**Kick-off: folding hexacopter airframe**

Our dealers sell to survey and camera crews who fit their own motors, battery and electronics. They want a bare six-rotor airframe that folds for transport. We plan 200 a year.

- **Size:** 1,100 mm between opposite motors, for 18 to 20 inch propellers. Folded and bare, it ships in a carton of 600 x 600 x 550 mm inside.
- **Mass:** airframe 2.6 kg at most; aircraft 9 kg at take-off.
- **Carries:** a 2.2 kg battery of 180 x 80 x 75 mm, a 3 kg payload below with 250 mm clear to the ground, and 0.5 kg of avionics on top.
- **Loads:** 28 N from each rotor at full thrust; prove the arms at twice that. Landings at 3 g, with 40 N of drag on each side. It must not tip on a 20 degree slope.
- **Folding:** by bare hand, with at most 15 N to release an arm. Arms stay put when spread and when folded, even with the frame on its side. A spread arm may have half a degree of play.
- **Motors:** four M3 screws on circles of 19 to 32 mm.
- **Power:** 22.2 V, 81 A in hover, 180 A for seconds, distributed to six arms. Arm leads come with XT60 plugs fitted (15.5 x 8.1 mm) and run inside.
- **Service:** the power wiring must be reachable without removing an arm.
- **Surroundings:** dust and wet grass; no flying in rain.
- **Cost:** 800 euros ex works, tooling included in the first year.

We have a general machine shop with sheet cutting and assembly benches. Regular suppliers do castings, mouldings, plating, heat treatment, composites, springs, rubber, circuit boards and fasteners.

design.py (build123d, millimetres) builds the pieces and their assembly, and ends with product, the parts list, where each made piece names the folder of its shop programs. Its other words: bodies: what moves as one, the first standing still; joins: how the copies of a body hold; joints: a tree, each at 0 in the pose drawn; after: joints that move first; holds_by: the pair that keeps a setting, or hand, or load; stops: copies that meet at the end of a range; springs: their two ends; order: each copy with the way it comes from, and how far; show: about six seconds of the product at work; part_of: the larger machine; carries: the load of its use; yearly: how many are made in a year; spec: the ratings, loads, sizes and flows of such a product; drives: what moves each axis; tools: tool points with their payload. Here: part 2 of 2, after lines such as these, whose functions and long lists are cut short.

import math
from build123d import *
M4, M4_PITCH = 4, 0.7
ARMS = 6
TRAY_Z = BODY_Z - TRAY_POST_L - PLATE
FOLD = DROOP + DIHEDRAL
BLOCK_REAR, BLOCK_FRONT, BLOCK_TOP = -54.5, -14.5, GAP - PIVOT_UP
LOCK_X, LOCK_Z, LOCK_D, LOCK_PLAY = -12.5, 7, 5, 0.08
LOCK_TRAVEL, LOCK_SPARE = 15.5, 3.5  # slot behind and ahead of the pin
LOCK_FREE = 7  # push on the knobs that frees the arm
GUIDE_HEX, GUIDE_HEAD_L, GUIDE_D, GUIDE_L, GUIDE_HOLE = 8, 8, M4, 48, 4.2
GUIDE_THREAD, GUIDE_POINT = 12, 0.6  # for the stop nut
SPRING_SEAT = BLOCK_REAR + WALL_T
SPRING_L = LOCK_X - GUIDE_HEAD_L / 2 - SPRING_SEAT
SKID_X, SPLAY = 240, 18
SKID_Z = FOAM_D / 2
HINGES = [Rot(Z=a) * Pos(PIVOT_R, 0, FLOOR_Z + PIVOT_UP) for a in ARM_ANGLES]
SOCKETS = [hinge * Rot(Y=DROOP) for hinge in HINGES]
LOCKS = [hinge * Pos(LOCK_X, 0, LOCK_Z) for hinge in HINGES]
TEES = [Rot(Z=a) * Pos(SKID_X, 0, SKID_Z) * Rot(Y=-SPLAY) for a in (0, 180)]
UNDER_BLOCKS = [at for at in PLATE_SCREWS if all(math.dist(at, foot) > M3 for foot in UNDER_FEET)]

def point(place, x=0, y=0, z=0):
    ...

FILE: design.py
def way(place, x=0, y=0, z=0):
    return [round(v, 5) for v in (place * Pos(x, y, z)).position - place.position]


def copies(name, count, k=1):
    """The k-th set of so many copies."""
    return [f"{name}-{(k - 1) * count + i + 1}" for i in range(count)]


def put(names, direction, travel):
    return {"put": names if isinstance(names, list) else [names], "from": direction, "travel": travel}


def made(folder, material, finish, **more):
    return {"folder": folder, "material": material, "finish": finish, **more}


def screw(size, finish="blackened steel"):
    return {"bought": size, "finish": finish}


def arm_steps(k, hinge, socket):
    """One folding arm, built on the bench. The stop nut holds the plunger in its place, so neither pin goes in against the spring."""
    (left_washer, right_washer), (left_knob, right_knob), (left_screw, right_screw) = (copies(n, 2, k) for n in ("Pivot washer", "Lock knob", "Knob screw"))
    left, right, outward, inward, along = way(hinge, y=1), way(hinge, y=-1), way(hinge, x=1), way(hinge, x=-1), way(socket, x=1)
    socket_keys, housing_keys = ([put(key, side, 10) for key, side in zip(copies(n, 2, k), (left, right))] for n in ("Socket key screw", "Housing key screw"))
    return [
        {"group": f"plunger {k}", "steps": [{"put": [f"Guide rod-{k}"]}, put(f"Lock spring-{k}", inward, 55)]},
        {"group": f"knuckle {k}", "steps": [{"put": [f"Arm socket-{k}"]}, put(left_washer, left, 10), put(right_washer, right, 10)]},
        {"group": f"arm {k}", "steps": [
            {"put": [f"Root block-{k}"]},
            put(f"@plunger {k}", outward, 80), put(f"Stop nut-{k}", inward, 15),
            put(f"@knuckle {k}", way(socket, z=1), 45),
            put(f"Pivot pin-{k}", left, 40), put(f"Pivot screw-{k}", right, 15),
            put(f"Lock pin-{k}", left, 40),
            put(left_knob, left, 10), put(left_screw, left, 15), put(right_knob, right, 10), put(right_screw, right, 15),
            put(f"Arm tube-{k}", along, 45), *socket_keys, put(copies("Socket pinch screw", 2, k), right, 20),
            put(f"Motor housing-{k}", along, 35), *housing_keys, put(f"Housing pinch screw-{k}", right, 20),
            put(f"Housing cover-{k}", way(socket, z=-1), 20), put(copies("Cover screw", 4, k), way(socket, z=-1), 15)]}]


def root_steps(arms):
    """These arms onto the bottom plate."""
    hinges = [HINGES[k - 1] for k in arms]
    screws = [f"Bottom screw-{n}" for n, at in enumerate(UNDER_BLOCKS, 1) if any(math.dist(at, point(hinge)[:2]) < -BLOCK_REAR for hinge in hinges)]
    return [put(f"@arm {k}", way(hinge, x=1), 80) for k, hinge in zip(arms, hinges)] + [put(screws, BELOW, 15)]


def gear_steps(k, tee):
    """One leg with its skid."""
    rear, front = copies("Foam sleeve", 2, k)
    outward = way(tee, x=1)
    return {"group": f"gear {k}", "steps": [
        {"put": [f"Tee-{k}"]},
        put(f"Skid tube-{k}", way(tee, y=1), 290), put(f"Leg tube-{k}", way(tee, z=1), 30),
        put(copies("Tee key screw", 2, k), outward, 10), put(f"Tee bolt-{k}", outward, 30), put(copies("Tee pinch screw", 2, k), outward, 30),
        put(rear, way(tee, y=1), 130), put(front, way(tee, y=-1), 130)]}


def lid_steps():
    """Hatch and deck on their posts, which stay together from here on."""
    return {"group": "lid", "steps": [
        {"put": ["Hatch-1"]},
        put(copies("Hatch post", 4), BELOW, 15), put(copies("Hatch stud", 4), ABOVE, 20), put(copies("Deck post", 4), ABOVE, 15),
        put("Top deck-1", ABOVE, 20), put(copies("Deck screw", 4), ABOVE, 15)]}


def every(joint, value, arms):
    return {f"{joint} {k}": value for k in arms}


# The stock to order. Sheet: 3K twill carbon-epoxy, [0/90, +-45]s, 45 GPa, 500 MPa. Tube: roll-wrapped, 3K twill over [0, 90, 0], 60 GPa, ground to h8.
CARBON = "phenolic laminate"
CARBON_LOOK, BLACK, RED = "#302e2d plastic", "#1c1c1e anodised", "#c8281e anodised"
ALLOY = "aluminium 6061-T6"
ABOVE, BELOW = [0, 0, 1], [0, 0, -1]
EACH_ARM, EACH_LEG, OVER_LEGS = range(1, ARMS + 1), (1, 2), (1, 4)

# Supply rail: 22.2 V from the buyer's six-cell pack on the tray, 81 A in hover and 180 A for seconds. Its lead, 6 AWG, is soldered through the
# power board and unplugged at the tray (7 mm bullet plugs, 150 A steady). Six XT60 sockets feed the arms (30 A each at most), unfused as on any
# multirotor, and a fused XT30 the avionics. The airframe is sold without motors, controllers or leads, so it has no drives and no cables. Their way
# is open: grommet, board, window in each root block (a tie through its cheeks relieves them), between the socket's ears, arm tube, motor housing,
# window in the motor face. An arm's lead goes through with its XT60 on while the pivot pin is drawn.
product = {
    "name": "Folding carbon hexacopter airframe",
    "yearly": 200,
    "part_of": "hexacopter",
    "pieces": {
        "Bottom plate": made("bottom_plate", CARBON, CARBON_LOOK),
        "Top plate": made("top_plate", CARBON, CARBON_LOOK),
        "Hatch": made("deck", CARBON, CARBON_LOOK),
        "Top deck": made("deck", CARBON, CARBON_LOOK),
        "Battery tray": made("battery_tray", CARBON, CARBON_LOOK),
        "Side panel": made("side_panel", CARBON, CARBON_LOOK),
        "Housing cover": made("housing_cover", CARBON, "#242426 plastic"),
        "Arm tube": made("arm_tube", CARBON, CARBON_LOOK),
        "Leg tube": made("leg_tube", CARBON, CARBON_LOOK),
        "Skid tube": made("skid_tube", CARBON, CARBON_LOOK),
        "Power board": made("power_board", "FR4", "green plastic"),
        "Deck post": made("deck_post", ALLOY, BLACK),
        "Hatch post": made("hatch_post", ALLOY, BLACK),
        "Tray post": made("tray_post", ALLOY, BLACK),
        "Board spacer": made("board_spacer", ALLOY, RED),
        "Root block": made("root_block", ALLOY, BLACK),
        "Arm socket": made("arm_socket", "aluminium 7075-T6", BLACK),
        "Motor housing": made("motor_housing", ALLOY, BLACK),
        "Leg socket": made("leg_socket", ALLOY, BLACK),
        "Tee": made("tee", ALLOY, BLACK),
        "Pivot pin": made("pivot_pin", "stainless steel 420", "stainless steel"),
        "Pivot washer": made("pivot_washer", "acetal (POM)", "black plastic"),
        "Lock pin": made("lock_pin", "stainless steel 420", "stainless steel"),
        "Lock knob": made("lock_knob", ALLOY, RED),
        "Guide rod": made("guide_rod", "brass C360", "brass", threads=[
            {"male": True, "d": M4, "pitch": M4_PITCH, "from": [0, 0, GUIDE_HEAD_L / 2 + GUIDE_L], "to": [0, 0, GUIDE_HEAD_L / 2 + GUIDE_L - GUIDE_THREAD]}]),
        "Lock spring": made("lock_spring", "stainless steel 304", "stainless steel"),
        "Foam sleeve": made("foam_sleeve", "foam", "black rubber"),
        "Lead grommet": {"bought": "open grommet, 25 bore, for a 32 hole in 2 mm sheet", "material": "rubber", "finish": "black rubber", "grams": 4},
        # Screws go in with medium threadlocker: pinch screws at 0.4 Nm, key screws only until flush, the others at 0.6 Nm. Hatch studs take the permanent grade.
        **{name: screw("ISO4762 M3x8") for name in ("Top screw", "Bottom screw", "Hatch post screw", "Tray post screw", "Tray screw", "Leg socket screw")},
        **{name: screw("ISO4762 M3x8") for name in ("Socket pinch screw", "Housing pinch screw", "Leg pinch screw", "Tee pinch screw")},
        **{name: screw("ISO4762 M3x6") for name in ("Spacer screw", "Board screw")},
        "Deck screw": screw("ISO4762 M3x8", "stainless steel"),
        **{name: screw("ISO4026 M2.5x3") for name in ("Socket key screw", "Housing key screw", "Leg key screw", "Tee key screw")},
        "Hatch stud": screw("ISO4026 M3x16"),
        "Foot screw": screw("ISO4762 M3x14"),
        "Stop nut": screw("ISO10511 M4", "stainless steel"),
        "Tee bolt": screw("ISO4762 M3x20"),
        "Knob screw": screw("ISO4762 M2.5x6"),
        "Pivot screw": screw("ISO7380 M3x4", "stainless steel"),
        "Cover screw": screw("ISO7380 M3x6"),
    },
    "bodies": {
        "frame": ["Bottom plate-1"],
        **{f"arm {k}": [f"{name}-{k}" for name in ("Arm socket", "Arm tube", "Motor housing", "Housing cover", "Housing pinch screw")]
           + [copy for name in ("Pivot washer", "Socket pinch screw", "Socket key screw", "Housing key screw") for copy in copies(name, 2, k)]
           + copies("Cover screw", 4, k) for k in EACH_ARM},
        **{f"latch {k}": [f"Lock pin-{k}", f"Guide rod-{k}", f"Stop nut-{k}"] + copies("Lock knob", 2, k) + copies("Knob screw", 2, k) for k in EACH_ARM},
    },
    "joins": [
        *[[f"Arm tube-{k}", f"{clamp}-{k}", "clamp"] for k in EACH_ARM for clamp in ("Arm socket", "Motor housing")],
        *[[f"{held}-{k}", f"{clamp}-{k}", "clamp"] for k in EACH_LEG for held, clamp in (("Leg tube", "Leg socket"), ("Leg tube", "Tee"), ("Skid tube", "Tee"))],
        *[[sleeve, f"Skid tube-{k}", "press"] for k in EACH_LEG for sleeve in copies("Foam sleeve", 2, k)],
        *[[washer, f"Arm socket-{k}", "press"] for k in EACH_ARM for washer in copies("Pivot washer", 2, k)],
    ],
    # The lock holds the arm spread and folded; a hand pushes the knobs in and carries the arm from one to the other. The stop nut is set
    # so that the pin just touches the ledge of a spread arm (0.26 degrees of the arm a turn), and keeps it from wedging deeper under thrust.
    "joints": [
        *[{"name": f"fold {k}", "type": "hinge", "on": "frame", "moves": f"arm {k}", "at": point(hinge), "axis": way(hinge, y=-1), "range": [0, FOLD],
           "after": {f"lock {k}": LOCK_FREE}, "holds_by": [f"Lock pin-{k}", f"Arm socket-{k}"]} for k, hinge in zip(EACH_ARM, HINGES)],
        *[{"name": f"lock {k}", "type": "slide", "on": "frame", "moves": f"latch {k}", "at": point(lock), "axis": way(lock, x=-1), "range": [0, LOCK_TRAVEL]}
          for k, lock in zip(EACH_ARM, LOCKS)],
    ],
    "stops": [{"joint": f"fold {k}", "at": end, "between": [f"Arm socket-{k}", f"Root block-{k}"]} for k in EACH_ARM for end in (0, FOLD)]
    + [{"joint": f"lock {k}", "at": end, "between": [f"{piece}-{k}", f"Root block-{k}"]} for k in EACH_ARM for end, piece in ((0, "Stop nut"), (LOCK_TRAVEL, "Lock pin"))],
    "springs": [{"copy": f"Lock spring-{k}", "from": ["frame", point(hinge, SPRING_SEAT, 0, LOCK_Z)], "to": [f"latch {k}", point(hinge, SPRING_SEAT + SPRING_L, 0, LOCK_Z)]}
                for k, hinge in zip(EACH_ARM, HINGES)],
    "order": [
        *[step for k, hinge, socket in zip(EACH_ARM, HINGES, SOCKETS) for step in arm_steps(k, hinge, socket)],
        *[gear_steps(k, tee) for k, tee in zip(EACH_LEG, TEES)],
        lid_steps(),
        {"put": ["Bottom plate-1"]},
        put("Lead grommet-1", ABOVE, 10),
        put(copies("Board spacer", 4), ABOVE, 10), put(copies("Spacer screw", 4), BELOW, 15),
        put("Power board-1", ABOVE, 20), put(copies("Board screw", 4), ABOVE, 15),
        # The legs come after the screws that are driven from below beside them, and before the arms that hang in line with their own screws.
        *root_steps(OVER_LEGS),
        put(copies("Leg socket", 2), BELOW, 20), put(copies("Foot screw", 4), BELOW, 20), put(copies("Leg socket screw", 4), ABOVE, 15),
        *[step for k, tee in zip(EACH_LEG, TEES) for step in (
            put(f"@gear {k}", way(tee, z=-1), 40), put(f"Leg key screw-{k}", way(tee, y=-1), 10), put(f"Leg pinch screw-{k}", way(tee, y=-1), 20))],
        *root_steps([k for k in EACH_ARM if k not in OVER_LEGS]),
        put(copies("Tray post", 4), BELOW, 20), put(copies("Tray post screw", 4), ABOVE, 50),
        put(copies("Side panel", ARMS), ABOVE, 50),
        put("Top plate-1", ABOVE, 20), put(copies("Top screw", 4 * ARMS), ABOVE, 15),
        put("@lid", ABOVE, 50), put(copies("Hatch post screw", 4), BELOW, 15),
        put("Battery tray-1", BELOW, 20), put(copies("Tray screw", 4), BELOW, 15),
    ],
    "show": [
        {"move": every("lock", LOCK_FREE, EACH_ARM), "seconds": 0.4},
        {"move": every("fold", FOLD, EACH_ARM[0::2]), "seconds": 1.2},
        {"move": every("fold", FOLD, EACH_ARM[1::2]), "seconds": 1.2},
        {"move": every("lock", 0, EACH_ARM), "seconds": 0.3},
        {"move": every("fold", FOLD, EACH_ARM), "seconds": 0.7},
        {"move": every("lock", LOCK_FREE, EACH_ARM), "seconds": 0.4},
        {"move": every("fold", 0, EACH_ARM), "seconds": 1.6},
        {"move": every("lock", 0, EACH_ARM), "seconds": 0.3},
    ],
    "drives": [],
    "tools": [{"on": "Battery tray-1", "at": [0, 0, TRAY_Z], "payload_kg": 3}],
    "carries": [{"on": ["Battery tray-1"], "newtons": 51}],  # a 2.2 kg battery and 3 kg of payload
    "spec": {
        "grams": 2450,
        "volts": 22.2,
        "loads": [
            {"joint": "fold 1", "newton_metres": 20},  # twice the moment of full thrust at 9 kg
            {"on": "Tee-1", "newtons": 138, "way": [0, 0.29, 0.96], "at": [SKID_X, 0, SKID_Z]},  # a 3 g landing at 9 kg, with drag
        ],
    },
}
